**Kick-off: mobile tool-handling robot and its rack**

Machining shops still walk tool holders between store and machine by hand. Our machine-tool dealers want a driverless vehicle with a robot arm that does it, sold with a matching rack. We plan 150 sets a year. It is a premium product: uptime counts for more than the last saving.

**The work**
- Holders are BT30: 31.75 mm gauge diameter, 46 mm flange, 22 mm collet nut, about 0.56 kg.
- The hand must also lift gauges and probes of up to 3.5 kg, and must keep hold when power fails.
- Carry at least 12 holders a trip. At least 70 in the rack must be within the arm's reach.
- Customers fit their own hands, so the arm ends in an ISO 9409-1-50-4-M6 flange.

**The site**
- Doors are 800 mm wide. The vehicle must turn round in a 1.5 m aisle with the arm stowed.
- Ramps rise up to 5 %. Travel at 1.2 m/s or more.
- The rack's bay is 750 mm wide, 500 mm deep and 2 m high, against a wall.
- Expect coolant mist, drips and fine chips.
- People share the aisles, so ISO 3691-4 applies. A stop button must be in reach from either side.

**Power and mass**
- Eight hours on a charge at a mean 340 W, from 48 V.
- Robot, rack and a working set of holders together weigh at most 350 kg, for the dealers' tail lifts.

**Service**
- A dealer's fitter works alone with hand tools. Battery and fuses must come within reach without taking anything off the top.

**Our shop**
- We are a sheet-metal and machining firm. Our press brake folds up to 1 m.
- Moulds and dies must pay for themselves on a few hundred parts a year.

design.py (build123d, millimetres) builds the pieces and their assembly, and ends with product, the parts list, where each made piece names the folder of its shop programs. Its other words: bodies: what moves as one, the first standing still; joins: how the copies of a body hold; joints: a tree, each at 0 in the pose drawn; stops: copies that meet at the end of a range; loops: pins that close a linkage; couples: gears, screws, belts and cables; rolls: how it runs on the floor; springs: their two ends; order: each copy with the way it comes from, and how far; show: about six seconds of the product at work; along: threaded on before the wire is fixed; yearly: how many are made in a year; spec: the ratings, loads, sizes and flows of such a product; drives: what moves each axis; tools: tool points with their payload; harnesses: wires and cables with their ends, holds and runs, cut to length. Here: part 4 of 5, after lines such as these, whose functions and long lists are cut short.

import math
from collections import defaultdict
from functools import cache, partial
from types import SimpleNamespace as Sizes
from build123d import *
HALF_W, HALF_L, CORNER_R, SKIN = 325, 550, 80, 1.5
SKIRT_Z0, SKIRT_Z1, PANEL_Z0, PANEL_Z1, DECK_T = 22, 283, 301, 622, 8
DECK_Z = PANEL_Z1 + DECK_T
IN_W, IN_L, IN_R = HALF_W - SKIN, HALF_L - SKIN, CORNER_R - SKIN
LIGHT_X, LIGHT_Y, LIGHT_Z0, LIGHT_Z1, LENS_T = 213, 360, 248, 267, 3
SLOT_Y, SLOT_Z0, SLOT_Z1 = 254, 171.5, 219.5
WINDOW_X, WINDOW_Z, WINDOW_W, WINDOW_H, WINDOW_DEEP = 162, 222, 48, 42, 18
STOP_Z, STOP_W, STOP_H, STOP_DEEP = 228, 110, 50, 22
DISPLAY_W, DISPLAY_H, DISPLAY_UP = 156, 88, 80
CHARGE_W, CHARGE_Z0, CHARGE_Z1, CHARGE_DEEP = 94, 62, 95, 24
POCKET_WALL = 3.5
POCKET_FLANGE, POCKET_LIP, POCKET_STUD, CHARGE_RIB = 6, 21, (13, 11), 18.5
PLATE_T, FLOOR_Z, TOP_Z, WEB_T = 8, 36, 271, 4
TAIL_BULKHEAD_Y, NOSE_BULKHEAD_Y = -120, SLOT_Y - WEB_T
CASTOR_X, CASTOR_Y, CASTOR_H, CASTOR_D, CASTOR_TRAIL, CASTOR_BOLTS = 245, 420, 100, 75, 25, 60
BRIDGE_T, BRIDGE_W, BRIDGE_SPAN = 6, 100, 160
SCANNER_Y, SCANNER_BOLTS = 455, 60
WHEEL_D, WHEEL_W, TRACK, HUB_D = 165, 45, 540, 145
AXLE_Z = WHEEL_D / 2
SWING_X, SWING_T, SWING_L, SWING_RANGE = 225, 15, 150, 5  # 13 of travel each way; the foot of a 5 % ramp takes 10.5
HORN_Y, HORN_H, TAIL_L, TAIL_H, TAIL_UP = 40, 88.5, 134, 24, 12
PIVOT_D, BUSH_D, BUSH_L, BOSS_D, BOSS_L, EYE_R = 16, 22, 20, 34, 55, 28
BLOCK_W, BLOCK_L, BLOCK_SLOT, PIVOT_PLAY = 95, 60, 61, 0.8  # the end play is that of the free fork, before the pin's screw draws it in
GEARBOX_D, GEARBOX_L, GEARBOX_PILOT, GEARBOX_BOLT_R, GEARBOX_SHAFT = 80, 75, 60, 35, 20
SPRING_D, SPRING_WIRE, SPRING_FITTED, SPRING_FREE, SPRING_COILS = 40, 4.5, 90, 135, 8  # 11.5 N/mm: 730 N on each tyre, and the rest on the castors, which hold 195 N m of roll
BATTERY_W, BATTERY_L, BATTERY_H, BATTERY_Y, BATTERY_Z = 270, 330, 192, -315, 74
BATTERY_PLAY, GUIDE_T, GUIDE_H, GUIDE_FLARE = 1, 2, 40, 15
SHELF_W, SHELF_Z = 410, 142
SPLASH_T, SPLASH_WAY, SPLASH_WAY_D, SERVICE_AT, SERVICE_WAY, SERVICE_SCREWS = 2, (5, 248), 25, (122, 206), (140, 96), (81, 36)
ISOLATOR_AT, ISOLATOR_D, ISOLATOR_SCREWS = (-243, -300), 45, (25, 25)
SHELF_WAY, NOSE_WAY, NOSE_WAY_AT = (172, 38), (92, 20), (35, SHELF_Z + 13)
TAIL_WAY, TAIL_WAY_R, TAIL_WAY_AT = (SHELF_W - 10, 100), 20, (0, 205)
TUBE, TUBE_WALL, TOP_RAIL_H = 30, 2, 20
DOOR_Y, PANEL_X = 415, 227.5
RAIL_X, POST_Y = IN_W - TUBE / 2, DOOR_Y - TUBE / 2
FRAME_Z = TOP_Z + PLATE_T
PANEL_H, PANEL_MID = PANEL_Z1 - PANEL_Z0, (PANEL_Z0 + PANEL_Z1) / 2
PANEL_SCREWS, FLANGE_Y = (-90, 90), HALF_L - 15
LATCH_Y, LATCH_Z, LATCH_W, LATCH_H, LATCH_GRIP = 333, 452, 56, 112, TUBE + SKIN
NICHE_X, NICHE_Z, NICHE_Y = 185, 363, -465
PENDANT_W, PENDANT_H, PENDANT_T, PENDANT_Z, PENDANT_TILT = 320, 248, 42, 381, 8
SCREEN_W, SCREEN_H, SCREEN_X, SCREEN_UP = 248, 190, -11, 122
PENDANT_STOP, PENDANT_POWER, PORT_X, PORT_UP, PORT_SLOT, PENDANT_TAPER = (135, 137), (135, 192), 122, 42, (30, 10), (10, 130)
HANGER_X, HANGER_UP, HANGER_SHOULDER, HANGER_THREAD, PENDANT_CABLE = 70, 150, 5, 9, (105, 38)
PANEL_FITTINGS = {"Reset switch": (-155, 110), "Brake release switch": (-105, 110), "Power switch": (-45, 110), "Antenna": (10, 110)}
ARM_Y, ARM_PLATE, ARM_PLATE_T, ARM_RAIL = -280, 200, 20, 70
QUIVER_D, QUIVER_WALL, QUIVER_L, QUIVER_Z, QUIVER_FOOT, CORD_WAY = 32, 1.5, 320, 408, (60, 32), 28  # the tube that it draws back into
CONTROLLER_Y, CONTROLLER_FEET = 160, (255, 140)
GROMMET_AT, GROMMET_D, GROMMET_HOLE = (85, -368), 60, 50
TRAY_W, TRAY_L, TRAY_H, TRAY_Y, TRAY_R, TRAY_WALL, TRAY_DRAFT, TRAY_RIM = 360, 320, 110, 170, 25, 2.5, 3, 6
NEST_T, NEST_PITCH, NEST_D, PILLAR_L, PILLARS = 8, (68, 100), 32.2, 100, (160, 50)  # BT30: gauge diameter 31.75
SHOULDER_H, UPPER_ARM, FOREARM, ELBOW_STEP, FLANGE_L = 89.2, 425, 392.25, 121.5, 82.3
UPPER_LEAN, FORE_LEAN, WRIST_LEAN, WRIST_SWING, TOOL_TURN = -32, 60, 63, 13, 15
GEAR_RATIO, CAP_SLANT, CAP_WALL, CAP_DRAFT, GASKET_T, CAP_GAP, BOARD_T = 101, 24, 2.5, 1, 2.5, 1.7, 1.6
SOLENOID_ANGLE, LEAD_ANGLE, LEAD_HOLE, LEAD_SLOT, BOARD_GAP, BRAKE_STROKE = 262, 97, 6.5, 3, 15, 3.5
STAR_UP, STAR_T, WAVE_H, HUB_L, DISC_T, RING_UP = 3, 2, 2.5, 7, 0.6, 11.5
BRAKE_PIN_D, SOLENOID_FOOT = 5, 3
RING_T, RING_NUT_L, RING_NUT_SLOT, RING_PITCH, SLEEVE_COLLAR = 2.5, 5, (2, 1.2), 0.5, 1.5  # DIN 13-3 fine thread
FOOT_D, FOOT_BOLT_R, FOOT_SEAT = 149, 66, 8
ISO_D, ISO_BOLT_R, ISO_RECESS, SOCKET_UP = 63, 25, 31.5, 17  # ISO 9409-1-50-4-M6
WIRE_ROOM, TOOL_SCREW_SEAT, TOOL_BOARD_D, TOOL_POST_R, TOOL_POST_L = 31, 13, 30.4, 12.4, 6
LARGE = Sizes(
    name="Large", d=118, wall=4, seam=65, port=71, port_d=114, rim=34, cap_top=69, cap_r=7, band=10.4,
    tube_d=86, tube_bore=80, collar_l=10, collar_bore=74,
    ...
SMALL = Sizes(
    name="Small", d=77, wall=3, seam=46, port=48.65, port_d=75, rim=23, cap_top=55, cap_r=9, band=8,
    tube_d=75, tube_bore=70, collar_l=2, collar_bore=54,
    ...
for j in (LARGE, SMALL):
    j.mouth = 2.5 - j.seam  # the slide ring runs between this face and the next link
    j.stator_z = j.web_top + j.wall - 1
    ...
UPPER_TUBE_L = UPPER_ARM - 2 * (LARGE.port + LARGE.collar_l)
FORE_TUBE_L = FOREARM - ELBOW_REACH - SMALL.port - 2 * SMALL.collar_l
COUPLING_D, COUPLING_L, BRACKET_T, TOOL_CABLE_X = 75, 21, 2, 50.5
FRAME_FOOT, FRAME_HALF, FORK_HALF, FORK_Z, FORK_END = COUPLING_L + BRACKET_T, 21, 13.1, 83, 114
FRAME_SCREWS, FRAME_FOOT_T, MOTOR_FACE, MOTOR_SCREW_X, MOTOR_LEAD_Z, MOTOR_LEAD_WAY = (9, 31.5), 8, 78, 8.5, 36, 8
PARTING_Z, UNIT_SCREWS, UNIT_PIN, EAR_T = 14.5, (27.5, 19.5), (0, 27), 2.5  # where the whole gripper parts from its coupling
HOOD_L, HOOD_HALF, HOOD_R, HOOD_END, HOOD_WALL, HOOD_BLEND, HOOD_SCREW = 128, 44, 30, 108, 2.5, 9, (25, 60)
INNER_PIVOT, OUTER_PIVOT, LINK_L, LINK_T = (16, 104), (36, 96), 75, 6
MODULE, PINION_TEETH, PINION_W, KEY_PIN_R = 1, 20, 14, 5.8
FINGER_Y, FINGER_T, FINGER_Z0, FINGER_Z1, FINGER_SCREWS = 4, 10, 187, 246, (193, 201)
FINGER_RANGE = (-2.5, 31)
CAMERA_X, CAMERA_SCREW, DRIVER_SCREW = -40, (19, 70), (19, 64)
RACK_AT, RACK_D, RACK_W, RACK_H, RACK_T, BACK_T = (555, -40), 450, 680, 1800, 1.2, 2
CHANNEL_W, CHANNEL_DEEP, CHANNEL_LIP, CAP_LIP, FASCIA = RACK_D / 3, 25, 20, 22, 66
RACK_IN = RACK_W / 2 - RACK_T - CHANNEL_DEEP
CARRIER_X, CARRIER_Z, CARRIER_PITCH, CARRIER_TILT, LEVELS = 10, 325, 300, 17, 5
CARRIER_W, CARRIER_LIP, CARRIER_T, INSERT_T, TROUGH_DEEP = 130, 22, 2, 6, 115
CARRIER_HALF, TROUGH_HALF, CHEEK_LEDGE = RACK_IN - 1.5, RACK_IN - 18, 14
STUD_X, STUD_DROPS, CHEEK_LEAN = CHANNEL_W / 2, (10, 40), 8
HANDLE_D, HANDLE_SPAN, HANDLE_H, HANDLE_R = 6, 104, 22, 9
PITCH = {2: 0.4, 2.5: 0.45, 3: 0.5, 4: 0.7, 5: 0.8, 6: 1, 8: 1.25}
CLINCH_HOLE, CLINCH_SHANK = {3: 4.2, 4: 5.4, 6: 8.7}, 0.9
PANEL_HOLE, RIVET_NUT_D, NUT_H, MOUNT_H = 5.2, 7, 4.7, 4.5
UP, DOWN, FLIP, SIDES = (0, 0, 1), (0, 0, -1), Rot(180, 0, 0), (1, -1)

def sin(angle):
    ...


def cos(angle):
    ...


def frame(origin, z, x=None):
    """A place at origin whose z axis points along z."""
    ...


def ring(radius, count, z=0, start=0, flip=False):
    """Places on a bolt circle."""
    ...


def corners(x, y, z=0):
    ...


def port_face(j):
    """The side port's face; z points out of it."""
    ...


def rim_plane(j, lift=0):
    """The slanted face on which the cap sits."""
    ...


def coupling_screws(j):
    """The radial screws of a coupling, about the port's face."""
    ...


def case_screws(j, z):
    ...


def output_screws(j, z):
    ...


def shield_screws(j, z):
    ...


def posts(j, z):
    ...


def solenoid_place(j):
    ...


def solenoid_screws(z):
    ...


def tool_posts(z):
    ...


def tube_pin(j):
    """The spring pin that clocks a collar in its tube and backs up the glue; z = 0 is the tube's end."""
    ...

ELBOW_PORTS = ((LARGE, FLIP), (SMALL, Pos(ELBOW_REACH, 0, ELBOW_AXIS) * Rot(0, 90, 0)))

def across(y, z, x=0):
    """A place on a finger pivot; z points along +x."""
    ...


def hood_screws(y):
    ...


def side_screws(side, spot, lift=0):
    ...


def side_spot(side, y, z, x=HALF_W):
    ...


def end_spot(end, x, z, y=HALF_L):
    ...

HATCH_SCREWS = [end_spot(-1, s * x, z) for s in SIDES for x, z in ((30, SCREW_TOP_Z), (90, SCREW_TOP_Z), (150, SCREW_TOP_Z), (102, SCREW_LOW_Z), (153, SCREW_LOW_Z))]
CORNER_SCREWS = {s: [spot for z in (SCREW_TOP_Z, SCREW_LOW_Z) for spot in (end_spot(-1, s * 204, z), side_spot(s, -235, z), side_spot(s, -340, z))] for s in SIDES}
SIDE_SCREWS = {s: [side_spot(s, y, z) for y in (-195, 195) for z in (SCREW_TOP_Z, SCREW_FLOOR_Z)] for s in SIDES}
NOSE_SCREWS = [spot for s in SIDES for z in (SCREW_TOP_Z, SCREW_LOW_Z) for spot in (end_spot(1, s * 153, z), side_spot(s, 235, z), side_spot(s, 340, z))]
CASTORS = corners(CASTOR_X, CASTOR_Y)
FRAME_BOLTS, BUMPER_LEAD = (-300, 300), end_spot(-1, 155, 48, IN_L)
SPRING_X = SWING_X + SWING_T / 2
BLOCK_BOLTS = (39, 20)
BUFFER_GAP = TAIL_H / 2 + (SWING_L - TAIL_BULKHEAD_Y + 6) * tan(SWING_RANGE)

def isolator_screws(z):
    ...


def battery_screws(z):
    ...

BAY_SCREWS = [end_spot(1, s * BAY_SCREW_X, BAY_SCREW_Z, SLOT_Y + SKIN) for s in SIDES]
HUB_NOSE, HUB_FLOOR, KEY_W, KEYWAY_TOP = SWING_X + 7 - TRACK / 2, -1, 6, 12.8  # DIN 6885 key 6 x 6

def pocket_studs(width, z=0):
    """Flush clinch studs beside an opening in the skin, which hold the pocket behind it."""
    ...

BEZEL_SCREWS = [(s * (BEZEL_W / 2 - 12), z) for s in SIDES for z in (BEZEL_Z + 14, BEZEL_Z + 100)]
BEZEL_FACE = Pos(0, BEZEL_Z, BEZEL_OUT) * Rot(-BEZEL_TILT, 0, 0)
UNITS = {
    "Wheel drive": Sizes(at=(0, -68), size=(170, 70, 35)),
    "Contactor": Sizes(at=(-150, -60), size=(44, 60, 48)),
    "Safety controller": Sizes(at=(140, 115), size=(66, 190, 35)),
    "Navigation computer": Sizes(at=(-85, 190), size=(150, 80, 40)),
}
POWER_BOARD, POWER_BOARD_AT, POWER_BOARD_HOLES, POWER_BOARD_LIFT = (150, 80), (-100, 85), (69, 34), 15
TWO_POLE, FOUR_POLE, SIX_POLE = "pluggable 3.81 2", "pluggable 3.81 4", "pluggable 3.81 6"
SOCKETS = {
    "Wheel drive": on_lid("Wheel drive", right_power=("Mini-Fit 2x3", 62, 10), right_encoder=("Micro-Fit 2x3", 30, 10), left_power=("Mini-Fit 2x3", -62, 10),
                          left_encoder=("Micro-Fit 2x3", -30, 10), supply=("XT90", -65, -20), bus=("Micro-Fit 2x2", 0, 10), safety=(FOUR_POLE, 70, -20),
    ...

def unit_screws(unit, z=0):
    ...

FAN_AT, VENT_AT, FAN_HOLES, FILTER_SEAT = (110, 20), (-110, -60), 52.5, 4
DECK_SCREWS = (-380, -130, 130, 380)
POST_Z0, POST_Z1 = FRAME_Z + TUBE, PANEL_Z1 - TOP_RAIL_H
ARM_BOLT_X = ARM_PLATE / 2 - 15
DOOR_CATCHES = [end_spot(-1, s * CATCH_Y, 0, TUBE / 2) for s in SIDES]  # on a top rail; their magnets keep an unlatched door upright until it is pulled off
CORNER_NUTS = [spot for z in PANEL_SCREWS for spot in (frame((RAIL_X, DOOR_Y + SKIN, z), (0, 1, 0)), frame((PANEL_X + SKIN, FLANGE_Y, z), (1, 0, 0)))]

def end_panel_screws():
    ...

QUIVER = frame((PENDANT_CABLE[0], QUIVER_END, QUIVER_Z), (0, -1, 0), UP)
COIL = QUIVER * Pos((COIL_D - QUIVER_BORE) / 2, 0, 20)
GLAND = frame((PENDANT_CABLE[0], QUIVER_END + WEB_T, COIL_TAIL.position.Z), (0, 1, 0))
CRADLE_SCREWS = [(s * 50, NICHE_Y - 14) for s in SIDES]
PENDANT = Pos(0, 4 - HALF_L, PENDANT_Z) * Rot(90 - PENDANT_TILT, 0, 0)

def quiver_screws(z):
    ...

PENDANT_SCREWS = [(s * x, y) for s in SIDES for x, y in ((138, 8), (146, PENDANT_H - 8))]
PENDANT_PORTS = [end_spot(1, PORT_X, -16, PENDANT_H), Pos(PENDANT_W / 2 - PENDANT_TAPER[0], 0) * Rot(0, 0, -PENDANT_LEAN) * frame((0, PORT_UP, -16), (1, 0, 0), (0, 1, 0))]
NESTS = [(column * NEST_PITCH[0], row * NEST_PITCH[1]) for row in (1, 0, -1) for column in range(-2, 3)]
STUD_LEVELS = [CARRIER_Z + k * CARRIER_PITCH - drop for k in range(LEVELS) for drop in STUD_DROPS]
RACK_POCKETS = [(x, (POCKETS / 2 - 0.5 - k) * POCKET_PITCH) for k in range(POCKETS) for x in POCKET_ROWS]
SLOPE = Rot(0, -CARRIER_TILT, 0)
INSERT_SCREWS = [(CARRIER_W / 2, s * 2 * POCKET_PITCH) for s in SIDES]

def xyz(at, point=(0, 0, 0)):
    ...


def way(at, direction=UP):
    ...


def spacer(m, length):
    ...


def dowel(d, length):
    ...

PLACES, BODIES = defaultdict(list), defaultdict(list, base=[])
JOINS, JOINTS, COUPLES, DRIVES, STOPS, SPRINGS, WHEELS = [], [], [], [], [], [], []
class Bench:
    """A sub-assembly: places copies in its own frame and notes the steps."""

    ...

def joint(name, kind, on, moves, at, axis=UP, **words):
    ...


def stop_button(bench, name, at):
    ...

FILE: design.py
def weld_chassis():
    bench = Bench("chassis")
    floor = bench.put("Floor plate", Pos(0, 0, FLOOR_Z))
    bridges = bench.put("Castor bridge", [*CASTORS, Pos(0, SCANNER_Y)], weld=floor)
    tray = bench.put_with_nuts("Battery tray", Pos(0, BATTERY_Y, FLOOR_Z), {6: [at * FLIP for at in battery_screws(BATTERY_Z - FLOOR_Z - 3)]}, weld=floor)
    bench.put("Battery guide", [Pos(0, BATTERY_Y, BATTERY_Z + 4) * Rot(0, turn, 0) for turn in (0, 180)], weld=tray)
    rails = bench.put("Bumper rail", [Pos(), Rot(0, 0, 180)], weld=floor)
    webs = [bench.put(name, end_spot(-1, 0, 0, -y - WEB_T), weld=floor) for name, y in (("Tail bulkhead", TAIL_BULKHEAD_Y), ("Nose bulkhead", NOSE_BULKHEAD_Y))]
    bench.put("Battery keeper", Pos(0, TAIL_BULKHEAD_Y, BATTERY_Z + 4), (0, -1, 0), weld=webs[0])
    nuts = {4: [Pos(unit.at) * at * FLIP for unit in UNITS.values() for at in unit_screws(unit, -2)], 3: [Pos(POWER_BOARD_AT) * at * FLIP for at in corners(*POWER_BOARD_HOLES, -2)]}
    shelf = bench.put_with_nuts("Electronics shelf", Pos(0, 0, SHELF_Z), nuts, travel=180, weld=webs)
    struts = [bench.put("Chassis post", Pos(s * CASTOR_X, -CASTOR_Y, (TOP_Z + CASTOR_H + BRIDGE_T) / 2) * Rot(0, -90, 0), weld=bridge) for s, bridge in zip(SIDES, bridges[1::2])]
    walls = [bench.put_with_nuts("Splash wall", across(0, 0, s * (SHELF_W - SPLASH_T) / 2), {4: [Pos(SERVICE_AT) * turn * at for at in corners(*SERVICE_SCREWS, SPLASH_T / 2)]},
                                 weld=[shelf, *webs]) for s, turn in zip(SIDES, (FLIP, Pos()))]
    top = bench.put("Top plate", Pos(0, 0, TOP_Z), weld=webs + struts + walls)
    bench.put("Plinth band", [Pos(0, 0, FRAME_Z), Pos(0, 0, FRAME_Z) * Rot(0, 0, 180)], weld=top)
    for piece, at, edge in (("Shelf edge trim", Pos(0, 0, SHELF_Z), shelf), ("Bulkhead edge trim", end_spot(1, *NOSE_WAY_AT, SLOT_Y), webs[1])):
        bench.put(piece, at, way(at), 90, snap=edge)
        bench.round_corner((0, 0, 200))
    bench.put("Tail edge trim", end_spot(-1, *TAIL_WAY_AT, -TAIL_BULKHEAD_Y), (0, -1, 0), HALF_L, snap=webs[0])
    for side, wall in zip(SIDES, walls):
        bench.drive_in("Splash wall grommet", [side_spot(side, *SPLASH_WAY, SHELF_W / 2)], 20, snap=wall)
    for rail, turn in zip(rails, (0, 180)):
        bench.drive_in("Bumper lead bush", [Rot(0, 0, turn) * BUMPER_LEAD * Pos(0, 0, -WEB_T) * FLIP], 70, glue=rail)
        bench.round_corner((0, 0, 300))
    for k, spot in enumerate(CASTORS, 1):
        at, axle, swivel, roller = spot * Pos(0, 0, CASTOR_H), spot * across(-CASTOR_TRAIL, CASTOR_D / 2), f"castor swivel {k}", f"castor wheel {k}"
        castor = [bench.add("Castor plate", at), bench.add("Castor fork", at, swivel), bench.add("Castor wheel", axle, roller)]
        bench.step(castor, DOWN, 100)
        bench.screws("Cap", 6, 12, [at * corner * FLIP for corner in corners(CASTOR_BOLTS / 2, CASTOR_BOLTS / 2, -5)])
        joint(swivel, "hinge", "base", swivel, at)
        joint(roller, "hinge", swivel, roller, axle)
        WHEELS.append([roller, castor[2]])
    for side, hand in zip(SIDES, ("right", "left")):
        bench.put("Travel buffer", [Pos(side * SPRING_X, TAIL_BULKHEAD_Y + WEB_T / 2, AXLE_Z + TAIL_UP) * turn * Pos(0, 0, BUFFER_GAP) for turn in (Pos(), FLIP)], (side, 0, 0), 110, glue=webs[0])
        bench.fit(drive_module(side, hand), (side, 0, 0), 330)
        bench.screws("Cap", 8, 20, [Pos(side * SPRING_X, SWING_L, FLOOR_Z - PLATE_T) * at * FLIP for at in corners(*BLOCK_BOLTS)])
        seat, lid = Pos(side * SPRING_X, -HORN_Y, AXLE_Z + HORN_H + 4), Pos(side * SPRING_X, -HORN_Y, FRAME_Z)
        spring = bench.put("Suspension spring", seat, travel=120)
        bench.put("Spring cap", lid)
        bench.drive_in("Spring cap screw", [lid * at for at in ring(30, 2, 7, 90)], 61)  # threaded to the head: they are 8 in with the spring still free, and draw it down or let it off
        SPRINGS.append({"copy": spring, "from": ["base", xyz(seat, (0, 0, SPRING_FITTED))], "to": [f"{hand} swing arm", xyz(seat)]})
    return bench


def drive_module(side, hand):
    swing, wheel, rotor = f"{hand} swing arm", f"{hand} wheel", f"{hand} wheel rotor"
    bench, out, inward = Bench(f"{hand} drive module", body=swing), (side, 0, 0), (-side, 0, 0)
    face, pivot = side_spot(side, 0, AXLE_Z, SWING_X), side_spot(side, SWING_L, AXLE_Z, SPRING_X)
    back, middle = face * Pos(0, 0, -GEARBOX_L), side_spot(side, 0, AXLE_Z, TRACK / 2)
    arm = bench.put("Swing arm", across(0, AXLE_Z, side * SPRING_X))
    boss = bench.put("Pivot boss", across(SWING_L, AXLE_Z, side * SPRING_X), (-1, 0, 0), weld=arm)  # MAG, a fillet on each side
    bench.drive_in("Pivot bush", [pivot * turn * Pos(0, 0, BOSS_L / 2) for turn in (Pos(), FLIP)], 30, press=boss)  # the room between the two is packed with grease
    horn = Pos(side * SPRING_X, -HORN_Y, AXLE_Z + HORN_H)
    bench.put("Spring seat", horn)
    bench.screws("Cap", 6, 20, [horn * Pos(0, 0, 12)])
    gearbox = [bench.add("Wheel gearbox", face), bench.add("Gearbox shaft", face, wheel)]
    motor = [bench.add("Wheel motor", back), bench.add("Wheel motor rotor", back, rotor)]
    bench.step(gearbox + motor, inward)
    bench.screws("Cap", 6, 25, [face * at for at in ring(GEARBOX_BOLT_R, 4, SWING_T, 45)])
    hub = bench.put("Wheel hub", middle, out, body=wheel)
    tyre = bench.put("Tyre", middle, out, body=wheel, glue=hub)
    bench.put("Hub washer", middle * Pos(0, 0, HUB_FLOOR), out, body=wheel)
    bench.screws("Cap", 6, 16, [middle * Pos(0, 0, HUB_FLOOR + 3)], wheel)
    bench.put("Pivot block", Pos(side * SPRING_X, SWING_L, FLOOR_Z) * Rot(0, 0, 90 - 90 * side), DOWN, 70, "base")
    bench.put("Pivot pin", pivot * Pos(0, 0, BLOCK_W / 2), out, BLOCK_W + 5, "base")
    bench.put("Hub washer", pivot * FLIP * Pos(0, 0, BLOCK_W / 2), inward, 10, "base")
    bench.screws("Cap", 6, 16, [pivot * FLIP * Pos(0, 0, BLOCK_W / 2 + 3)], "base")
    joint(swing, "hinge", "base", swing, Pos(pivot.position), (-1, 0, 0), range=[-SWING_RANGE, SWING_RANGE])  # it rises over a sill and droops into a dip
    STOPS.extend({"joint": swing, "at": end * SWING_RANGE, "between": [arm, f"Travel buffer-{len(PLACES['Travel buffer']) - (end > 0)}"]} for end in SIDES)
    joint(wheel, "hinge", swing, wheel, Pos(middle.position), (-1, 0, 0))
    joint(rotor, "hinge", swing, rotor, Pos(back.position), (-1, 0, 0))
    COUPLES.append({"follows": rotor, "drive": wheel, "ratio": 20, "between": [motor[1], gearbox[1]], "unit": True})
    DRIVES.append({"joint": wheel, "by": motor, "rated": 24, "peak": 70, "speed": 1040, "brake": True})
    WHEELS.append([wheel, tyre])
    return bench


def fit_out_base(bench):
    for name, unit in UNITS.items():
        at = Pos(*unit.at, SHELF_Z)
        bench.put(name, at, travel=160)
        bench.screws("Button", 4, 8, [at * spot for spot in unit_screws(unit, 2)])
    at = Pos(*POWER_BOARD_AT, SHELF_Z)
    bench.put(spacer(3, POWER_BOARD_LIFT), [at * spot for spot in corners(*POWER_BOARD_HOLES)])
    bench.put("Power board", at * Pos(0, 0, POWER_BOARD_LIFT), travel=150)
    bench.screws("Cap", 3, 8, [at * spot for spot in corners(*POWER_BOARD_HOLES, POWER_BOARD_LIFT + BOARD_T)])
    at = Pos(0, BATTERY_Y, BATTERY_Z)
    bench.put("Battery", at, (0, -1, 0), 450)
    bench.screws("Cap", 6, 12, [at * spot for spot in battery_screws(3)])
    at = Pos(*ISOLATOR_AT, FRAME_Z)  # behind the left door
    isolator = [bench.add("Isolator body", at), bench.add("Isolator knob", at, "isolator")]
    bench.step(isolator)
    bench.screws("Cap", 5, 12, isolator_screws(FRAME_Z + 5))
    joint("isolator", "hinge", "base", "isolator", at, range=[0, 90], holds_by=isolator)
    at = Pos(0, SCANNER_Y, CASTOR_H + BRIDGE_T)
    bench.put("Laser scanner", at, travel=220)
    bench.screws("Cap", 6, 12, [at * spot for spot in ring(SCANNER_BOLTS, 2, 6, 90)], sunk=170)


def fit_skirts(bench):
    bench.put("Bay cover", side=(1, 0, 0), travel=420)
    bench.screws("White button", 4, 8, BAY_SCREWS)
    lights = {(sx, sy): Pos(0, 0, (LIGHT_Z0 + LIGHT_Z1) / 2) * frame((0, 0, 0), (0, 0, sx * sy), (sx, 0, 0)) for sx in SIDES for sy in SIDES}
    for name, lit, side, spots in (("Nose skirt", [(1, 1), (-1, 1)], (0, 1, 0), NOSE_SCREWS), ("Right corner skirt", [(1, -1)], (1, -1, 0), CORNER_SCREWS[1]),
                                   ("Left corner skirt", [(-1, -1)], (-1, -1, 0), CORNER_SCREWS[-1])):
        aside = Bench(name.lower())
        skirt = aside.put(name)
        if name == "Nose skirt":
            aside.put("Bay liner", Pos(0, SLOT_Y, SLOT_Z0), (0, -1, 0), 340, weld=skirt)
            skirt = aside.put("Nose band", weld=skirt)
            aside.put("Bay ceiling", Pos(0, SLOT_Y, SLOT_Z1 + SKIN), (0, -1, 0), 340, weld=skirt)
        for sx, sy in lit:
            strip = aside.put("LED strip", lights[sx, sy], (-sx, -sy, 0), glue=skirt)
            aside.put("Light lens", lights[sx, sy], (sx, sy, 0), glue=strip)
        bench.fit(aside, side, 350)
        bench.screws("White button", 4, 8, spots)
    for k, (turn, end) in enumerate(((0, -1), (180, 1)), 1):
        bench.put("Bumper", Rot(0, 0, turn), (0, end, 0), 300, glue=f"Bumper rail-{k}")


def bolt_pocket(bench, piece, at, width, skin):
    bench.put("Pocket stud", [at * spot * FLIP for spot in pocket_studs(width, SKIN)], travel=20, press=skin)  # flush, and coated with the skin
    bench.put(piece, at, DOWN)
    for name, under in (("Washer M5", 0), ("Lock nut M5", 1)):
        bench.drive_in(name, [at * spot * FLIP for spot in pocket_studs(width, -POCKET_FLANGE - under)], 25)


def close_base(bench):
    """The service panels go on when the base is wired; each is plugged in on a service loop."""
    for side, hand in zip(SIDES, ("right", "left")):
        at = side_spot(side, *SERVICE_AT, SHELF_W / 2)
        bench.put("Service cover", at, (side, 0, 0), 130)
        bench.screws("Button", 4, 8, [at * spot for spot in corners(*SERVICE_SCREWS, SKIN)])
        aside = Bench(f"{hand} side skirt", side_spot(side, 0, 0))
        skirt = aside.put("Side skirt")
        bolt_pocket(aside, "Stop pocket", Pos(0, STOP_Z, -SKIN), STOP_W, skirt)
        stop_button(aside, f"{hand} stop button", Pos(0, STOP_Z, -SKIN - STOP_DEEP))
        bench.fit(aside, (side, 0, 0))
        bench.screws("White button", 4, 8, SIDE_SCREWS[side])
    aside, console = Bench("tail hatch", end_spot(-1, 0, 0)), Bench("console", end_spot(-1, 0, 0))
    hatch = aside.put("Tail hatch")
    for at in [Pos(s * WINDOW_X, WINDOW_Z, -SKIN) for s in SIDES]:
        aside.put("Obstacle sensor", at * Pos(0, 0, -WINDOW_DEEP - POCKET_WALL), DOWN, glue=aside.put("Window pocket", at, DOWN, glue=hatch))
    block = Pos(0, (CHARGE_Z0 + CHARGE_Z1) / 2, -SKIN)
    bolt_pocket(aside, "Contact block", block, CHARGE_W, hatch)
    pads = [block * Pos(s * CHARGE_W / 4, 0, -CHARGE_DEEP) for s in SIDES]
    for k, at in enumerate(pads, 1):
        pad = Bench(f"charging contact {k}", aside.at * at)
        pad.put("Contact stud", Pos(0, 0, 5) * FLIP, press=pad.put("Charging contact"))
        aside.fit(pad)
    for under in (0, NUT_H + 1):  # the ring terminal is locked between two nuts, so that no plastic lies in its clamp
        aside.drive_in("Nut M5", [at * Pos(0, 0, -POCKET_WALL - under) * FLIP for at in pads], 15)
    bezel = console.put("Display bezel", BEZEL_FACE)
    console.drive_in("Bezel insert", [Pos(x, z) * FLIP for x, z in BEZEL_SCREWS], 10, press=bezel)  # knurled, and melted in
    console.put("Display", BEZEL_FACE * Pos(0, DISPLAY_UP, -3), way(BEZEL_FACE, DOWN), glue=bezel)
    aside.fit(console)
    aside.screws("Cap", 3, 6, [Pos(x, z, -SKIN) * FLIP for x, z in BEZEL_SCREWS])
    bench.fit(aside, (0, -1, 0))
    bench.screws("Button", 4, 8, HATCH_SCREWS)


def weld_cabinet_frame():
    bench, along, high = Bench("cabinet frame"), Rot(0, 0, 90), PANEL_Z1 - TOP_RAIL_H / 2
    sills = bench.put("Bottom rail", [Pos(s * RAIL_X, 0, FRAME_Z + TUBE / 2) * along for s in SIDES])
    bearers = bench.put("Controller rail", [Pos(0, CONTROLLER_Y + s * CONTROLLER_FEET[1], FRAME_Z + TUBE / 2) for s in SIDES], weld=sills)
    heads = []
    for side, sill in zip(SIDES, sills):
        uprights = bench.put("Cabinet post", [Pos(side * RAIL_X, s * POST_Y, (POST_Z0 + POST_Z1) / 2) * Rot(0, 0, 90 * s) * Rot(0, -90, 0) for s in SIDES], weld=sill)
        heads.append(bench.put("Top rail", Pos(side * RAIL_X, 0, high) * Rot(0, 0, 90 * side), weld=uprights))
    bench.put("Top cross rail", Pos(0, POST_Y, high), weld=heads)
    bench.put("Arm rail", [Pos(0, ARM_Y + s * ARM_RAIL, POST_Z1 - TUBE / 2) * FLIP for s in SIDES], (1, 0, 0), 660, weld=heads)
    for side, head, bearer in zip(SIDES, heads, bearers):
        bench.put("Rivet nut", [Pos(side * RAIL_X, y, PANEL_Z1) for y in DECK_SCREWS], travel=15, crimp=head)
        bench.put("Door magnet", [Pos(side * RAIL_X, 0, high) * Rot(0, 0, 90 * side) * at * FLIP for at in DOOR_CATCHES], (side, 0, 0), 15, glue=head)
        bench.put("Rivet nut", [Pos(s * CONTROLLER_FEET[0], CONTROLLER_Y + side * CONTROLLER_FEET[1], POST_Z0) for s in SIDES], travel=15, crimp=bearer)
    at = Pos(0, ARM_Y, PANEL_Z1)
    plate = bench.put("Arm plate", at)
    bench.screws("Cap", 8, 20, [at * spot * FLIP for spot in corners(ARM_BOLT_X, ARM_RAIL, -ARM_PLATE_T - TUBE_WALL)], sunk=TUBE)
    bench.put("Arm lead bush", at * Pos(0, 0, -ARM_PLATE_T) * FLIP, DOWN, glue=plate)
    bench.put(dowel(8, 30), [at * spot for spot in ring(FOOT_BOLT_R - 3, 2, -15)], press=plate)
    return bench


def cabinet_end(end):
    bench, face = Bench("nose of cabinet" if end > 0 else "tail of cabinet"), end_spot(end, 0, PANEL_MID)
    nuts = {4: [Pos(VENT_AT) * at * FLIP for at in corners(FAN_HOLES, FAN_HOLES, -SKIN)]}
    panel = bench.put_with_nuts("Nose panel", face, nuts) if end > 0 else bench.put("Tail panel", face)
    if end < 0:
        floor = bench.put("Niche floor", Pos(0, 0, NICHE_Z), (0, 1, 0), weld=panel)
        wall = bench.put("Niche wall", Pos(0, 0, NICHE_Z), (0, 1, 0), 100, weld=[panel, floor])
    for side in SIDES:
        bench.put_with_nuts("Corner panel", frame((0, 0, PANEL_MID), (0, 0, side * end), (side, 0, 0)), {4: CORNER_NUTS}, (side, 0, 0))
    bench.screws("Button", 4, 8, [face * spot for spot in end_panel_screws()])
    if end < 0:
        bench.drive_in("Niche bush", [QUIVER * Pos(0, 0, QUIVER_L + SKIN)], 20, glue=wall)
        cradle = Bench("cradle")
        back = cradle.put_with_nuts("Pendant cradle", Pos(), {4: [Pos(x, y, NICHE_Z + 2) for x, y in CRADLE_SCREWS]})
        cradle.put("Pendant ledge", PENDANT * Pos(0, 0, -PENDANT_T) * Rot(90, 0, 0), way(PENDANT), weld=back)
        bench.fit(cradle, (0, -1, 0))
        bench.screws("Button", 4, 8, [Pos(x, y, NICHE_Z - 2) * FLIP for x, y in CRADLE_SCREWS])
    else:
        bench.put("Fan", face * Pos(*FAN_AT, -SKIN), (0, -1, 0))
        for at in (FAN_AT, VENT_AT):
            bench.put("Air filter", face * Pos(at), (0, 1, 0))
            bench.screws("White button", 4, 16, [face * Pos(at) * spot for spot in corners(FAN_HOLES, FAN_HOLES, FILTER_SEAT)], locked=at is VENT_AT)
        for name, spot in PANEL_FITTINGS.items():
            bench.put(name, face * Pos(spot), (0, 1, 0))
            bench.drive_in("Panel nut M22", [face * Pos(*spot, -SKIN) * FLIP], 30)
    return bench


def pendant():
    bench = Bench("pendant", PENDANT)
    shell = bench.put("Pendant shell", rests="Pendant ledge-1")  # it lifts out of its cradle by hand
    bench.drive_in("Port cover", PENDANT_PORTS, 15, press=shell)
    bench.put("Pendant screen", Pos(SCREEN_X, SCREEN_UP, -POCKET_WALL), DOWN, glue=shell)
    stop_button(bench, "pendant stop button", Pos(PENDANT_STOP))
    bench.put("Pendant power switch", Pos(PENDANT_POWER))
    bench.drive_in("Panel nut M16", [Pos(*PENDANT_POWER, -POCKET_WALL) * FLIP], 45)
    back = bench.put_with_nuts("Pendant back", Pos(0, 0, -PENDANT_T), {6: [Pos(s * HANGER_X, HANGER_UP, 3) for s in SIDES]}, DOWN, rests="Pendant cradle-1")
    bench.screws("Button", 4, 12, [Pos(x, y, -PENDANT_T) * FLIP for x, y in PENDANT_SCREWS], locked=False)
    bench.put("Pendant grommet", Pos(*PENDANT_CABLE, -PENDANT_T) * FLIP, DOWN, 20, snap=back)
    bench.put("Hanger stud", [Pos(s * HANGER_X, HANGER_UP, 3 - CLINCH_SHANK - PENDANT_T) * FLIP for s in SIDES], DOWN, 20)
    return bench


def fit_door(line, side, hand):
    body, face = f"{hand} door", side_spot(side, 0, 0)
    bench, hung = Bench(body, face, body), Bench(body, face, within=line)
    latches = {f"{hand} latch {k}": Pos(end * LATCH_Y, LATCH_Z) * Rot(0, 0, 90 - 90 * end) for k, end in enumerate(SIDES, 1)}
    door = bench.put("Side door")
    bench.put("Door rail", [Pos(0, POST_Z0, -SKIN), Pos(0, POST_Z1 - 1.5, -SKIN) * Rot(0, 0, 180)], DOWN, weld=door)  # spot welded
    joint(body, "slide", "base", body, face * Pos(0, LATCH_Z), range=[0, 60], comes_out=True, after=dict.fromkeys(latches, 90))
    for name, at in latches.items():
        latch = [bench.add("Latch body", at, snap=door), bench.add("Latch handle", at, name)]
        bench.step(latch)
        joint(name, "hinge", body, name, face * at * Pos(0, 0, -25), range=[0, 90], holds_by=latch)
    hung.fit(bench)
    for name, at in latches.items():  # the cams go on from inside once the door is hung
        hung.put("Latch cam", at * Pos(0, 0, -LATCH_GRIP), DOWN, 15, name)
        hung.round_corner((0, -at.position.X * side, 0), (0, 0, 300))
        hung.screws("Button", 5, 10, [at * Pos(0, 0, -LATCH_GRIP - 3) * FLIP], name)
        hung.round_corner((0, -at.position.X * side, 0), (0, 0, 300))


def fit_cabinet_frame(bench):
    bench.fit(weld_cabinet_frame())
    for side in SIDES:
        bench.screws("Cap", 8, 10, [Pos(side * RAIL_X, y, FRAME_Z + TUBE_WALL) for y in FRAME_BOLTS], sunk=TUBE)
        bench.round_corner((side * 60, 0, 0))
    store = Bench("cord store")
    store.put("Cord tube", QUIVER, (0, -1, 0), weld=store.put("Cord stand"))
    store.put("Coiled cord", COIL, (0, -1, 0), QUIVER_L + 40, clamp=store.drive_in("Cord gland", [GLAND], 15))
    bench.fit(store, travel=30)
    bench.round_corner((0, -480, 0))
    bench.screws("Button", 5, 10, quiver_screws(FRAME_Z + WEB_T))


def fit_cabinet_ends(bench):
    for end in SIDES:
        bench.fit(cabinet_end(end), (0, end, 0), 200)
        bench.screws("Button", 4, 8, [frame((s * RAIL_X, end * (DOOR_Y - TUBE_WALL), PANEL_MID + z), (0, -end, 0)) for s in SIDES for z in PANEL_SCREWS], sunk=TUBE)


def fit_cabinet(bench):
    at = Pos(0, CONTROLLER_Y, POST_Z0)
    bench.put("Arm controller", at, (1, 0, 0), 620)
    bench.screws("Cap", 5, 12, [at * spot for spot in corners(*CONTROLLER_FEET, 3)])
    bench.fit(pendant(), way(PENDANT, (0, 1, 0)), 25)
    bench.round_corner((0, -150, 0))
    for side, hand in zip(SIDES, ("right", "left")):
        fit_door(bench, side, hand)
    deck = bench.put("Deck", Pos(0, 0, DECK_Z))
    bench.screws("Countersunk", 5, 16, [Pos(s * RAIL_X, y, DECK_Z) for s in SIDES for y in DECK_SCREWS])
    bench.put("Deck plug", Pos(*GROMMET_AT, DECK_Z), press=deck)


def fit_tray(bench):
    at = Pos(0, TRAY_Y, DECK_Z + 0.1)  # room for the scatter of its formed floor
    top = at * Pos(0, 0, TRAY_WALL + PILLAR_L + NEST_T)
    bench.put("Tray", at, travel=130)
    bench.put(spacer(6, PILLAR_L), [at * spot for spot in corners(*PILLARS, TRAY_WALL)], travel=130)
    plate = bench.put("Nest plate", top * Pos(0, 0, -NEST_T))
    bench.put("Nest washer", [top * spot for spot in corners(*PILLARS)])
    bench.screws("Button", 6, 20, [top * spot for spot in corners(*PILLARS, 1.6)])
    bench.put("Tool holder", [top * Pos(spot) for spot in NESTS[:4] + NESTS[5:9]], travel=90, rests=plate)


def lean(angle):
    return Vector(sin(angle), 0, cos(angle))


SIDEWAYS, WRIST_STEP = Vector(0, 1, 0), SMALL.seam + SMALL.port
J1 = frame((0, ARM_Y, DECK_Z + SHOULDER_H), UP, SIDEWAYS)
J2 = frame(J1.position + SIDEWAYS * (LARGE.seam + LARGE.port), SIDEWAYS, lean(UPPER_LEAN))
J3 = frame(J2.position + lean(UPPER_LEAN) * UPPER_ARM, SIDEWAYS, -lean(UPPER_LEAN))
ELBOW = frame(J3.position - SIDEWAYS * LARGE.seam, -SIDEWAYS, lean(FORE_LEAN))
J4 = frame(J3.position - SIDEWAYS * ELBOW_STEP + lean(FORE_LEAN) * FOREARM, -SIDEWAYS, -lean(FORE_LEAN))
J5 = frame(J4.position + SIDEWAYS * WRIST_STEP, -lean(WRIST_LEAN), -SIDEWAYS)
J6 = frame(J5.position + lean(WRIST_LEAN) * WRIST_STEP, -lean(WRIST_LEAN + 90) * cos(WRIST_SWING) - SIDEWAYS * sin(WRIST_SWING), -lean(WRIST_LEAN))
TOOL = J6 * Rot(0, 0, 180 + TOOL_TURN)
GRIPPER = TOOL * Pos(0, 0, -FLANGE_L) * FLIP
SOCKET = TOOL * frame((SMALL.port_d / 2 - 1, 0, SOCKET_UP - FLANGE_L), (1, 0, 0), DOWN)
# name, size, the housing's frame and link, the output's frame and link, and the output's piece
AXES = [
    Sizes(name="base", j=LARGE, at=J1, link="shoulder link", out=Pos(J1.position), out_link="base", flange="Arm foot"),
    Sizes(name="shoulder", j=LARGE, at=J2, link="upper arm", out=J1 * port_face(LARGE) * Pos(0, 0, LARGE.seam), out_link="shoulder link", flange="Large output flange"),
    Sizes(name="elbow", j=LARGE, at=J3, link="upper arm", out=ELBOW * FLIP * Pos(0, 0, LARGE.seam), out_link="forearm", flange="Large output flange"),
    Sizes(name="wrist 1", j=SMALL, at=J4, link="forearm", out=J5 * port_face(SMALL) * Pos(0, 0, SMALL.seam), out_link="wrist link 1", flange="Small output flange"),
    Sizes(name="wrist 2", j=SMALL, at=J5, link="wrist link 1", out=J6 * port_face(SMALL) * Pos(0, 0, SMALL.seam), out_link="wrist link 2", flange="Small output flange"),
    Sizes(name="wrist 3", j=SMALL, at=J6, link="wrist link 2", out=TOOL, out_link="hand", flange="Tool flange"),
]


def read_heads(j):
    """The optical head over the motor's disc, and the magnetic one beside the output's ring."""
    return {name: Rot(0, 0, angle) * Pos(j.ring_d / 2 + 0.5, 0, j.board_z) for name, angle in (("Motor encoder head", 180), ("Output encoder head", 270))}

def joint_module(axis, next_joint=None):
    """One joint, built up in its housing. The next joint is coupled early where the output would hide its screws."""
    j, size, spin = axis.j, axis.j.name, f"{axis.name} rotor"
    bench, turned = Bench(f"{axis.name} joint", axis.at, axis.link), axis.at.inverse() * axis.out
    housing = bench.put(f"{size} joint housing")
    axis.stator = bench.put(f"{size} stator", Pos(0, 0, j.stator_z), travel=100, glue=housing)

    rotor = Bench(spin, axis.at, spin)
    shaft = rotor.put(f"{size} rotor shaft")
    magnets = rotor.put(f"{size} rotor", Pos(0, 0, j.stator_z + 3), glue=shaft)
    for z, side in ((j.web_top - j.bearing[2], DOWN), (j.shield_z - 2, UP)):
        rotor.step([rotor.add(f"{size} bearing inner ring", Pos(0, 0, z), press=shaft), rotor.add(f"{size} bearing outer ring", Pos(0, 0, z), axis.link)], side)
    bench.fit(rotor, travel=130)
    shield = bench.put(f"{size} end shield", travel=80, glue=rotor.steps[-1]["put"][1])  # the upper bearing is bonded in while the lower sits on its shoulder
    bench.screws("Cap", 3, 12, shield_screws(j, j.deck))
    bench.put("Lead bush", ring(j.lead_r, 1, j.deck, LEAD_ANGLE), glue=shield)

    # Brake: the wave spring presses the star on the thrust collar. Caught by the pin, it holds 230 N m at a large joint and 37 at a small one, and slips beyond.
    # Collar and hub are pressed on with the shaft's lower end on an anvil, and the wave generator with its upper end on one, so no press goes through a bearing
    slip = f"{axis.name} brake star"
    bench.put(f"{size} thrust collar", Pos(0, 0, j.thrust_z), body=spin, press=shaft)
    star = bench.put(f"{size} brake star", Pos(0, 0, j.star_z) * Rot(0, 0, SOLENOID_ANGLE), body=slip)
    wave = bench.put(f"{size} brake wave spring", Pos(0, 0, j.star_z + STAR_T), body=spin)
    hub = bench.put(f"{size} encoder hub", Pos(0, 0, j.star_z), body=spin, press=shaft)

    gear = [bench.add(f"{size} flexspline"), bench.add(f"{size} circular spline", turned, axis.out_link),
            bench.add(f"{size} wave generator", Pos(0, 0, j.gear_face + 3), spin, press=shaft)]
    bench.step(gear, DOWN)
    bench.screws("Cap", j.m, j.case_screw, case_screws(j, j.case_face))
    if next_joint:
        couple_up(Bench("coupling", within=bench), next_joint, j, axis.at * port_face(j), axis.link)
    output = Bench(f"{axis.name} output", axis.out, axis.out_link)
    flange = output.put(axis.flange)
    axis.sleeve = output.put(f"{size} cable sleeve", side=DOWN, travel=140, press=flange)  # the flange is warmed to 120 C for it
    output.put(f"{size} shaft seal", Pos(0, 0, j.seal_z), travel=120, press=flange)
    bench.fit(output, DOWN, 120)
    (output if axis.flange in ("Arm foot", "Tool flange") else bench).put(f"{size} slide ring", Pos(0, 0, 0.25 - j.seam), UP if "output" not in axis.flange else DOWN, 30, axis.out_link)
    sunk = TOOL_SCREW_SEAT if axis.flange == "Tool flange" else 0
    bench.screws("Cap", j.m, j.out_screw + sunk, [turned * at for at in output_screws(j, j.cup_floor - sunk)], axis.out_link)

    bench.put(f"{size} encoder disc", Pos(0, 0, j.star_z + HUB_L), body=spin, glue=hub)
    bench.put(f"{size} encoder magnet ring", Pos(0, 0, j.ring_z), body=axis.out_link)
    bench.put(f"{size} ring nut", Pos(0, 0, j.ring_z + RING_T), body=axis.out_link)
    pin = f"{axis.name} brake pin"
    axis.solenoid = [bench.add("Brake solenoid", solenoid_place(j)), bench.add("Brake pin", solenoid_place(j), pin)]
    bench.step(axis.solenoid)
    bench.screws("Cap", 3, 8, [solenoid_place(j) * at for at in solenoid_screws(SOLENOID_FOOT)])

    bench.put(spacer(3, BOARD_GAP), posts(j, j.deck))
    card = Bench(f"{axis.name} board", axis.at, axis.link)
    axis.board = card.put(f"{size} joint board", Pos(0, 0, j.board_z))
    for name, at in read_heads(j).items():
        card.put(name, at, DOWN, 10, solder=axis.board)
    bench.fit(card)
    bench.put(spacer(3, j.post_l), posts(j, j.board_z + BOARD_T))
    axis.bridge = bench.put(f"{size} cable bridge")
    if axis.name in ("elbow", "wrist 3"):
        axis.grommet = bench.put(f"{size} sleeve grommet", Pos(0, 0, j.sleeve_end) * FLIP, DOWN, body=axis.out_link, press=axis.sleeve)

    inner, outer = (axis.out_link, axis.link) if axis.name in ("base", "shoulder") else (axis.link, axis.out_link)
    joint(axis.name, "hinge", inner, outer, axis.at * Pos(0, 0, j.case_face), range=[-360, 360])  # limits are in software; the elbow is free to about 160 from straight
    joint(spin, "hinge", axis.link, spin, axis.at)
    joint(slip, "hinge", spin, slip, axis.at * Pos(0, 0, j.deck + 4), holds_by=[wave, star])
    joint(pin, "slide", axis.link, pin, axis.at * solenoid_place(j) * Pos(0, 0, 4), (-1, 0, 0), range=[0, BRAKE_STROKE],
          holds_by=axis.solenoid)  # its coil holds it in, as drawn; without current its own spring pushes it out
    COUPLES.append({"follows": spin, "drive": axis.name, "ratio": GEAR_RATIO if inner == axis.link else -GEAR_RATIO,
                    "between": [gear[2], gear[inner == axis.link]], "unit": True})
    DRIVES.append({"joint": axis.name, "by": [axis.stator, magnets], "rated": 87 if j is LARGE else 10, "peak": 150 if j is LARGE else 28, "speed": 180, "brake": True})
    axis.housing = housing
    return bench


def link_tube(j, name, length, at, body):
    bench = Bench(name.lower(), at, body)
    tube = bench.put(name, Pos(0, 0, j.collar_l))
    for end in (Pos(), Pos(0, 0, length + 2 * j.collar_l) * FLIP):
        collar = bench.put(f"{j.name} tube collar", end, way(end, DOWN), glue=tube)
        bench.drive_in("Tube pin", [end * Pos(0, 0, j.collar_l) * tube_pin(j)], 10, press=[tube, collar])
    return bench


def couple_up(bench, part, j, face, body, entering=True):
    """Pushes a spigot and a port together, screws them round and covers the screws with a band."""
    bench.fit(part, way(face, UP if entering else DOWN), 40)
    bench.screws("Countersunk", j.m, j.port_screw, [face * at for at in coupling_screws(j)], body)
    band = bench.add(f"{j.name} seam band", face * Pos(0, 0, -j.band - 0.1), body)
    bench.steps.append({"put": [band], "in_place": "opened"})  # the band is stretched over the link beforehand and slid on to the screws


def fit_arm(bench):
    modules = {axis.name: joint_module(axis) for axis in AXES[1:]}
    bench.fit(joint_module(AXES[0], modules["shoulder"]))
    for at in ring(FOOT_BOLT_R, 4, FOOT_SEAT, 45):
        bench.screws("Cap", 8, 30, [Pos(0, ARM_Y, DECK_Z) * at])
        bench.round_corner(xyz(Pos(at.position) * Pos(0, 0, -FOOT_SEAT)), (math.copysign(150, at.position.X), 0, 0))
    shoulder, wrist_end = J2 * port_face(LARGE), ELBOW * ELBOW_PORTS[1][1]
    elbow = Bench("elbow casting", ELBOW, "forearm")
    elbow.put("Elbow")
    couple_up(bench, link_tube(LARGE, "Upper arm tube", UPPER_TUBE_L, shoulder, "upper arm"), LARGE, shoulder, "upper arm")
    couple_up(bench, modules["elbow"], LARGE, J3 * port_face(LARGE), "upper arm", False)
    couple_up(bench, elbow, LARGE, ELBOW * FLIP, "forearm", False)
    couple_up(bench, link_tube(SMALL, "Forearm tube", FORE_TUBE_L, wrist_end, "forearm"), SMALL, wrist_end, "forearm")
    for axis in AXES[3:]:
        couple_up(bench, modules[axis.name], SMALL, axis.at * port_face(SMALL), axis.link, False)
    bench.put("Tool socket", SOCKET, way(SOCKET), 20, "hand")
    flange, seat = Bench("tool flange", TOOL, "hand", bench), SMALL.hub_z - TOOL_POST_L
    flange.drive_in(spacer(2, TOOL_POST_L), tool_posts(SMALL.hub_z), 45)
    flange.put("Tool board", Pos(0, 0, seat) * FLIP, DOWN)
    flange.screws("Cap", 2, 5, tool_posts(seat - BOARD_T), sunk=30)
    for axis in AXES:
        j, up = axis.j, way(axis.at)
        bench.put(f"{j.name} cap gasket", axis.at * Location(rim_plane(j)), up, body=axis.link, glue=axis.housing)
        bench.put(f"{j.name} joint cap", axis.at, up, 70, axis.link)
        bench.screws("Cap", 3, 8, [axis.at * at for at in posts(j, j.post_top + 2)], axis.link, sunk=15)


def fit_gripper(line):
    wrist, unit, bench = Bench("wrist", GRIPPER, "hand", line), Bench("gripper", GRIPPER, "hand"), Bench("gripper drive", GRIPPER, "hand")
    wrist.put(dowel(6, 12), Pos(0, -ISO_BOLT_R, -6), press="Tool flange-1")
    wrist.put("Gripper coupling")
    wrist.screws("Cap", 6, 16, ring(ISO_BOLT_R, 4, 8, 45))
    body = bench.put("Gripper frame")
    motor = [bench.add("Gripper motor", Pos(0, 0, MOTOR_FACE)), bench.add("Gripper lead screw", Pos(0, 0, MOTOR_FACE), "lead screw")]
    bench.step(motor, DOWN, 100)
    bench.screws("Cap", 3, 10, ring(MOTOR_SCREW_X, 2, FORK_Z))
    rack = bench.put("Double rack", Pos(0, 0, INNER_PIVOT[1]), body="rack")
    nuts = {4: [Pos(0, 0, -COUPLING_L) * at * FLIP for at in hood_screws(HOOD_HALF - HOOD_WALL - BRACKET_T)]}
    unit.put(dowel(4, 12), Pos(*UNIT_PIN, COUPLING_L - 12.5), DOWN, press=unit.put("Gripper base"))
    bracket = unit.put_with_nuts("Gripper bracket", Pos(0, 0, COUPLING_L), nuts)
    unit.put("Gripper grommet", Pos(TOOL_CABLE_X, 0, FRAME_FOOT), snap=bracket)
    unit.fit(bench)
    unit.screws("Cap", 4, 16, corners(*FRAME_SCREWS, FRAME_FOOT + FRAME_FOOT_T), sunk=90)
    per_degree = math.radians(MODULE * PINION_TEETH / 2)
    joint("grip", "hinge", "hand", "lead screw", GRIPPER * Pos(0, 0, MOTOR_FACE), DOWN, range=[round(360 * end * per_degree) for end in FINGER_RANGE])
    joint("rack", "slide", "hand", "rack", GRIPPER * Pos(0, 0, INNER_PIVOT[1]))
    COUPLES.append({"follows": "rack", "drive": "grip", "ratio": PITCH[6] / 360, "between": [rack, motor[1]]})
    DRIVES.append({"joint": "grip", "by": motor, "rated": 0.8, "peak": 1.2, "speed": 1200})
    for hand, turn in (("far", 0), ("near", 180)):
        crank, guide, tip = f"{hand} drive link", f"{hand} guide link", f"{hand} finger"
        finger, turned = Bench(tip, GRIPPER * Rot(0, 0, turn), tip), Rot(0, 0, turn)
        pinion = finger.put("Finger pinion", across(*INNER_PIVOT), body=crank)
        keys = finger.put(dowel(3, 24), [across(*INNER_PIVOT, -12) * at for at in ring(KEY_PIN_R, 2, 0, 90)], (1, 0, 0), body=crank, press=pinion)
        knuckle = finger.add("Knuckle", across(0, 0))
        for side in SIDES:
            finger.put("Drive link", across(*INNER_PIVOT, side * (PINION_W + LINK_T) / 2 - LINK_T / 2), (side, 0, 0), body=crank, press=keys)
        finger.step([knuckle])
        finger.put("Guide link", across(*OUTER_PIVOT), (0, 1, 0), body=guide)
        ends = [across(y, z + LINK_L) for y, z in (INNER_PIVOT, OUTER_PIVOT)]
        finger.put(dowel(4, 26), [at * Pos(0, 0, -13) for at in ends], (1, 0, 0), press=knuckle)
        finger.put("Opposite finger" if turn else "Finger", frame((0, FINGER_Y, FINGER_Z0), (0, -1, 0), (1, 0, 0)), (0, -1, 0))
        finger.screws("Button", 4, 16, [frame((0, FINGER_Y + FINGER_T + 7, z), (0, 1, 0)) for z in FINGER_SCREWS])
        unit.fit(finger, way(turned, (0, 1, 0)), 70)
        unit.put(dowel(5, 40), [turned * across(*pivot, -20) for pivot in (INNER_PIVOT, OUTER_PIVOT)], (1, 0, 0), press=body)
        joint(crank, "hinge", "hand", crank, finger.at * across(*INNER_PIVOT), DOWN)
        joint(guide, "hinge", "hand", guide, finger.at * across(*OUTER_PIVOT), DOWN)
        joint(tip, "hinge", crank, tip, finger.at * ends[0])
        LOOPS.append({"between": [tip, guide], "at": xyz(finger.at * ends[1]), "axis": way(finger.at * ends[1])})
        COUPLES.append({"follows": crank, "drive": "rack", "ratio": 1 / per_degree, "between": [pinion, rack]})
    for name, side, spot in (("Camera", -1, CAMERA_SCREW), ("Gripper driver", 1, DRIVER_SCREW)):
        unit.put(name, side=(side, 0, 0))
        unit.screws("Countersunk", 3, 8, side_screws(side, spot, EAR_T))
    unit.put("Gripper collar", side=DOWN, glue=bracket)
    wrist.fit(unit)
    wrist.screws("Cap", 4, 16, corners(*UNIT_SCREWS, FRAME_FOOT))
    line.put("Tool plug", SOCKET, way(SOCKET), 20, "hand")
    wrist.put("Gripper hood", travel=240)
    wrist.screws("Bright button", 4, 8, hood_screws(HOOD_HALF))


def build_rack():
    bench = Bench("tool rack", Pos(RACK_AT), "tool rack")
    joint("rack left behind", "slide", "base", "tool rack", bench.at, (0, -1, 0), range=[0, 1200], loose=True)
    middle = Pos(RACK_D / 2, 0, 0)
    bottom = bench.put("Rack cap", middle)
    sides, uprights = [], []
    for side in SIDES:  # all seams are spot welded
        for k in range(3):
            at = Pos((k + 0.5) * CHANNEL_W, side * RACK_IN, RACK_H / 2) * Rot(90 - 90 * side, 0, 0)
            sides.append(bench.put("Rack channel" if k else "Rack post", at, weld=[bottom, *sides[-1:] * (k > 0)]))
        uprights.append(sides[-3])
    bench.put("Rack shelf", [middle * Pos(0, 0, z) for z in (FASCIA + RACK_T, RACK_H - RACK_T)], (-1, 0, 0), 470, weld=uprights)
    bench.put("Rack cap", middle * Pos(0, 0, RACK_H) * FLIP, weld=sides)
    bench.put("Rack back", across(0, RACK_H / 2, RACK_D), (1, 0, 0), weld=sides[2::3])
    for side, post in zip(SIDES, uprights):
        bench.put("Carrier stud", [frame((STUD_X, side * (RACK_IN + RACK_T), z), (0, -side, 0)) for z in STUD_LEVELS], (0, side, 0), press=post)
    for level, holders in enumerate((20, 20, 8, 0, 0)):
        z = CARRIER_Z + level * CARRIER_PITCH
        slope, cheeks = Pos(CARRIER_X, 0, z) * SLOPE, []
        for name, side in (("Far carrier cheek", 1), ("Near carrier cheek", -1)):
            cheeks.append(bench.put(name, slope * Pos(0, side * RACK_IN), (0, -side, 0)))
            bench.drive_in("Nut M5", [frame((STUD_X, side * (RACK_IN - CARRIER_T), z - drop), (0, -side, 0)) for drop in STUD_DROPS], 40)
        shelf = Bench(f"carrier {level + 1}", bench.at * slope, bench.body)
        carrier = shelf.put_with_nuts("Carrier", Pos(), {4: [Pos(*spot, -CARRIER_T) * FLIP for spot in INSERT_SCREWS]}, rests=cheeks)
        shelf.put("Carrier trough", [Pos(CARRIER_W / 2, 0) * Rot(0, 0, turn) for turn in (0, 180)], DOWN, weld=carrier)
        shelf.put("Carrier handle", [Pos((CARRIER_W - HANDLE_SPAN) / 2, s * (CARRIER_HALF - 13)) for s in SIDES], weld=carrier)
        insert = shelf.put("Carrier insert")
        shelf.screws("Button", 4, 12, [Pos(*spot, INSERT_T) for spot in INSERT_SCREWS])
        bench.fit(shelf, way(slope), TROUGH_DEEP)
        bench.round_corner((-180, 0, 0))
        if holders:
            bench.put("Short tool holder", [slope * Pos(*spot, INSERT_T) for spot in RACK_POCKETS[:holders]], way(slope), 80, rests=insert)
    return bench


LOOPS, LINE = [], Bench("robot")
LINE.fit(weld_chassis())
fit_out_base(LINE)
fit_cabinet_frame(LINE)
fit_skirts(LINE)
fit_cabinet_ends(LINE)
close_base(LINE)
fit_cabinet(LINE)
fit_arm(LINE)
fit_gripper(LINE)
fit_tray(LINE)
LINE.fit(build_rack(), (1, 0, 0))


# ======================================================================== Wiring
# Free lengths of each harness, from plug or hold to the next
FREE_LENGTHS = {
    "Traction supply": [155, 230, 130], "Arm supply": [130, 190], "Computer supply": [95], "Safety supply": [200], "Fan lead": [55, 335, 270],
    "Lights": [120, 370, 305, 180, 125, 180, 125, 265, 278, 265, 278], "Right wheel motor": [165], "Right wheel encoder": [172], "Right stop": [215, 185],
    "Right tail sensor": [300, 155, 250, 300], "Left wheel motor": [165], "Left wheel encoder": [172], "Left stop": [215, 310, 150],
    "Left tail sensor": [300, 155, 250, 245], "Drive bus": [280], "Drive enable": [175], "Contactor coil": [195, 225], "Tail bumper": [135, 220, 320, 165],
    "Nose bumper": [135, 210, 240, 140], "Scanner outputs": [215, 150], "Scanner network": [360], "Arm network": [215, 260], "Arm stop": [245],
    "Panel switches": [100, 445, 155, 100], "Battery control": [100, 450, 255, 400, 185, 170, 240], "Antenna lead": [235, 335, 125],
    "Display lead": [370, 205, 300, 200], "Charging lead": [160, 160], "Pendant stop": [55], "Pendant power": [55], "Base motor leads": [65],
    "Base brake leads": [34], "Shoulder motor leads": [65], "Shoulder brake leads": [34], "Elbow motor leads": [65], "Elbow brake leads": [34],
    "Wrist 1 motor leads": [50], "Wrist 1 brake leads": [34], "Wrist 2 motor leads": [50], "Wrist 2 brake leads": [34], "Wrist 3 motor leads": [50],
    "Wrist 3 brake leads": [34], "Tool cable": [80], "Gripper motor leads": [50], "Drive logic supply": [240], "Speed monitor": [180, 175],
    "Battery lead": [165, 185, 360, 125, 225, 210], "Right safety encoder": [135, 37], "Left safety encoder": [188, 80], "Cord to controller": [275],
    "Cord to pendant": [32.7, 12], "Bus to base": [160, 260, 50], "Bus to shoulder": [34, 180, 50], "Bus to elbow": [34, 400, 34],
    "Bus to wrist 1": [60, 135, 430, 36], "Bus to wrist 2": [36, 145, 34], "Bus to wrist 3": [36, 140, 34], "Bus to tool": [28, 103, 34], "Tool socket leads": [30],
    "Camera lead": [145],
}
# Supply rails
#   48 V, 30 A fuse in the pack, 6 mm2: battery with BMS -> isolator -> power board. The arm stands still while the wheels pull hard.
#     25 A fuse, AWG10 -> contactor -> wheel drive -> two wheel motors, 10 A each at rated torque and 29 A at the peak.
#     15 A fuse, AWG14 -> arm controller -> pendant, and through its 10 A slow fuse the arm bus (48 V on three AWG24 a pole, and CAN) to the three large joints.
#     3 A electronic fuse on the elbow's board -> the wrists and the tool board, AWG24 and AWG26. It resets when the arm bus is switched off and on.
#   24 V, 1 A: the tool board's converter, 1 A electronic fuse that resets likewise -> tool socket -> gripper's driver -> gripper motor, camera.
#   24 V, 3.3 A: power board's converter, ahead of the contactor. 3 A fuse -> computer (-> display, two tail sensors), lights, fan.
#     2 A fuse -> safety controller (-> scanner, contactor coil), and the wheel drive's logic, encoders and brakes, so that the release switch works during a stop.
#   12 V and 3.3 V, 0.2 A: made on each joint board for its gates, brake solenoid, controller and two encoder heads. A board brakes its motor before it drops the pin.
#   Stop buttons, bumpers and scanner go to the safety controller. It has the drives ramp down, then drops their enables and the contactor (stop category 1).
#   It feeds and reads each wheel's safety encoder itself, and compares it with the drive's copy of that wheel's other encoder. It picks one of the scanner's
#   four fields by speed and direction (fast, slow, turning, docked); if the two differ by 0.05 m/s, or a pair of lines is dead, it picks the fast field and stops.
#   The arm's safety board reports on one pair that the pendant's stop is free, and on another that the arm is stowed over the deck. The wheels are enabled only with both.
HARNESSES, MOUNTS = [], {"Wheel drive-1": Bench("chassis mounts"), "Arm plate-1": Bench("frame mounts"), "Fan-1": Bench("cabinet mounts")}
ALONG_X, ALONG_Y = (1, 0, 0), (0, 1, 0)
OPEN_BASE, NOSE_ON = "@cabinet frame", "@nose of cabinet"  # the base is wired with its skirts off and the window over the shelf open
MINI_FIT_PLUS = {"amps": 13}  # this family's high-current contacts, for AWG16


def plug(copy, socket="lead", **words):
    piece, number = copy.rsplit("-", 1)
    by, at = SOCKETS[piece][socket]
    at = PLACES[piece][int(number) - 1] * at
    return {"on": copy, "by": by, "at": xyz(at), "out": way(at), "row": way(at, ALONG_X), "keyed": "coding tabs" if by in (TWO_POLE, FOUR_POLE, SIX_POLE) else "labels", **words}


def header(board, ref, **words):
    return {"board": board, "ref": ref, "keyed": "labels", **words}


def tie(on, point, normal, along, d=4):
    """A tie mount, stuck on a copy before another is fitted, and the hold that it gives a bundle d across."""
    at = frame(point, normal, along)
    before = "Arm plate-1" if "rail" in on else "Fan-1" if on.startswith("Nose") else "Wheel drive-1"
    mount = MOUNTS[before].put("Tie mount", at, normal, 25, glue=on)
    return {"tie": mount, "at": xyz(at, (0, 0, MOUNT_H + d / 2)), "along": list(along)}


def overhead(x, y, along=ALONG_Y):
    return tie("Top plate-1", (x, y, TOP_Z), DOWN, along)


def on_shelf(x, y, along=ALONG_Y):
    return tie("Electronics shelf-1", (x, y, SHELF_Z), UP, along)


def beside_battery(side, y, d=4):
    return tie(f"Battery guide-{1 + (side < 0)}", (side * (BATTERY_W / 2 + BATTERY_PLAY + GUIDE_T), y, BATTERY_Z + 13), (side, 0, 0), ALONG_Y, d)


def on_floor(x, y, along=ALONG_Y):
    return tie("Floor plate-1", (x, y, FLOOR_Z), UP, along)


def under_rail(x, along=ALONG_X, d=6):
    return tie("Controller rail-2", (x, CONTROLLER_Y - CONTROLLER_FEET[1], FRAME_Z), DOWN, along, d)


def from_nose(x, high=None):
    """Down the nose panel, over the scanner's bay and through the bulkhead."""
    return [tie("Nose panel-1", (high or x, IN_L, 490 if high else 370), (0, -1, 0), DOWN), (x, 490, 305), (x, 370, 266), overhead(x, SLOT_Y + 10.5)]


def harness(name, *routes, wires=(), cable=None, cover=None, after=OPEN_BASE):
    """Routes list ends, holds and points. The ends are called a, b, c as they come."""
    ends, holds, runs, lengths = {}, {}, [], iter(FREE_LENGTHS.get(name, ()))
    for route in routes:
        via = []
        for stop in route:
            if not isinstance(stop, dict):
                via.append(list(stop))
                continue
            group, fresh = (holds, f"hold {len(holds) + 1}") if "along" in stop else (ends, "abcde"[len(ends)])
            key = next((k for k, known in group.items() if known is stop), fresh)
            group[key] = stop
            via += [key] if stop is route[-1] else [key, next(lengths, 0)]
        runs.append({"via": via, "cover": cover} if cover else via)
    HARNESSES.append({"name": name, "after": after, "ends": ends, "holds": holds, "runs": runs, "wires": list(wires),
                      "cables": [{"from": "a", "to": "b", **cable}] if cable else []})


COLOURS = {"+48V": "red", "PACK": "red", "WHEELS": "red", "ARM": "red", "WRIST>+48V": "red", "+24V": "orange", "AUX": "orange", "SAFE": "orange",
           "+12V": "orange", "GND": "black", "CANH": "yellow", "CANL": "green"}


def cores(nets, size, amps=0.05, a="a", b="b", pins=(1, 1)):
    """Wires on neighbouring pins, from these first pins on."""
    gauge, *kind = size.split()
    spare = ("white", "brown", "blue", "grey", "violet", "pink", "yellow", "green", "black", "orange")
    return [[net, f"{a}.{pins[0] + k}", f"{b}.{pins[1] + k}", " ".join([gauge.replace("mm2", " mm2"), COLOURS.get(net, spare[pins[0] + k - 1]), *kind]), amps] for k, net in enumerate(nets.split())]
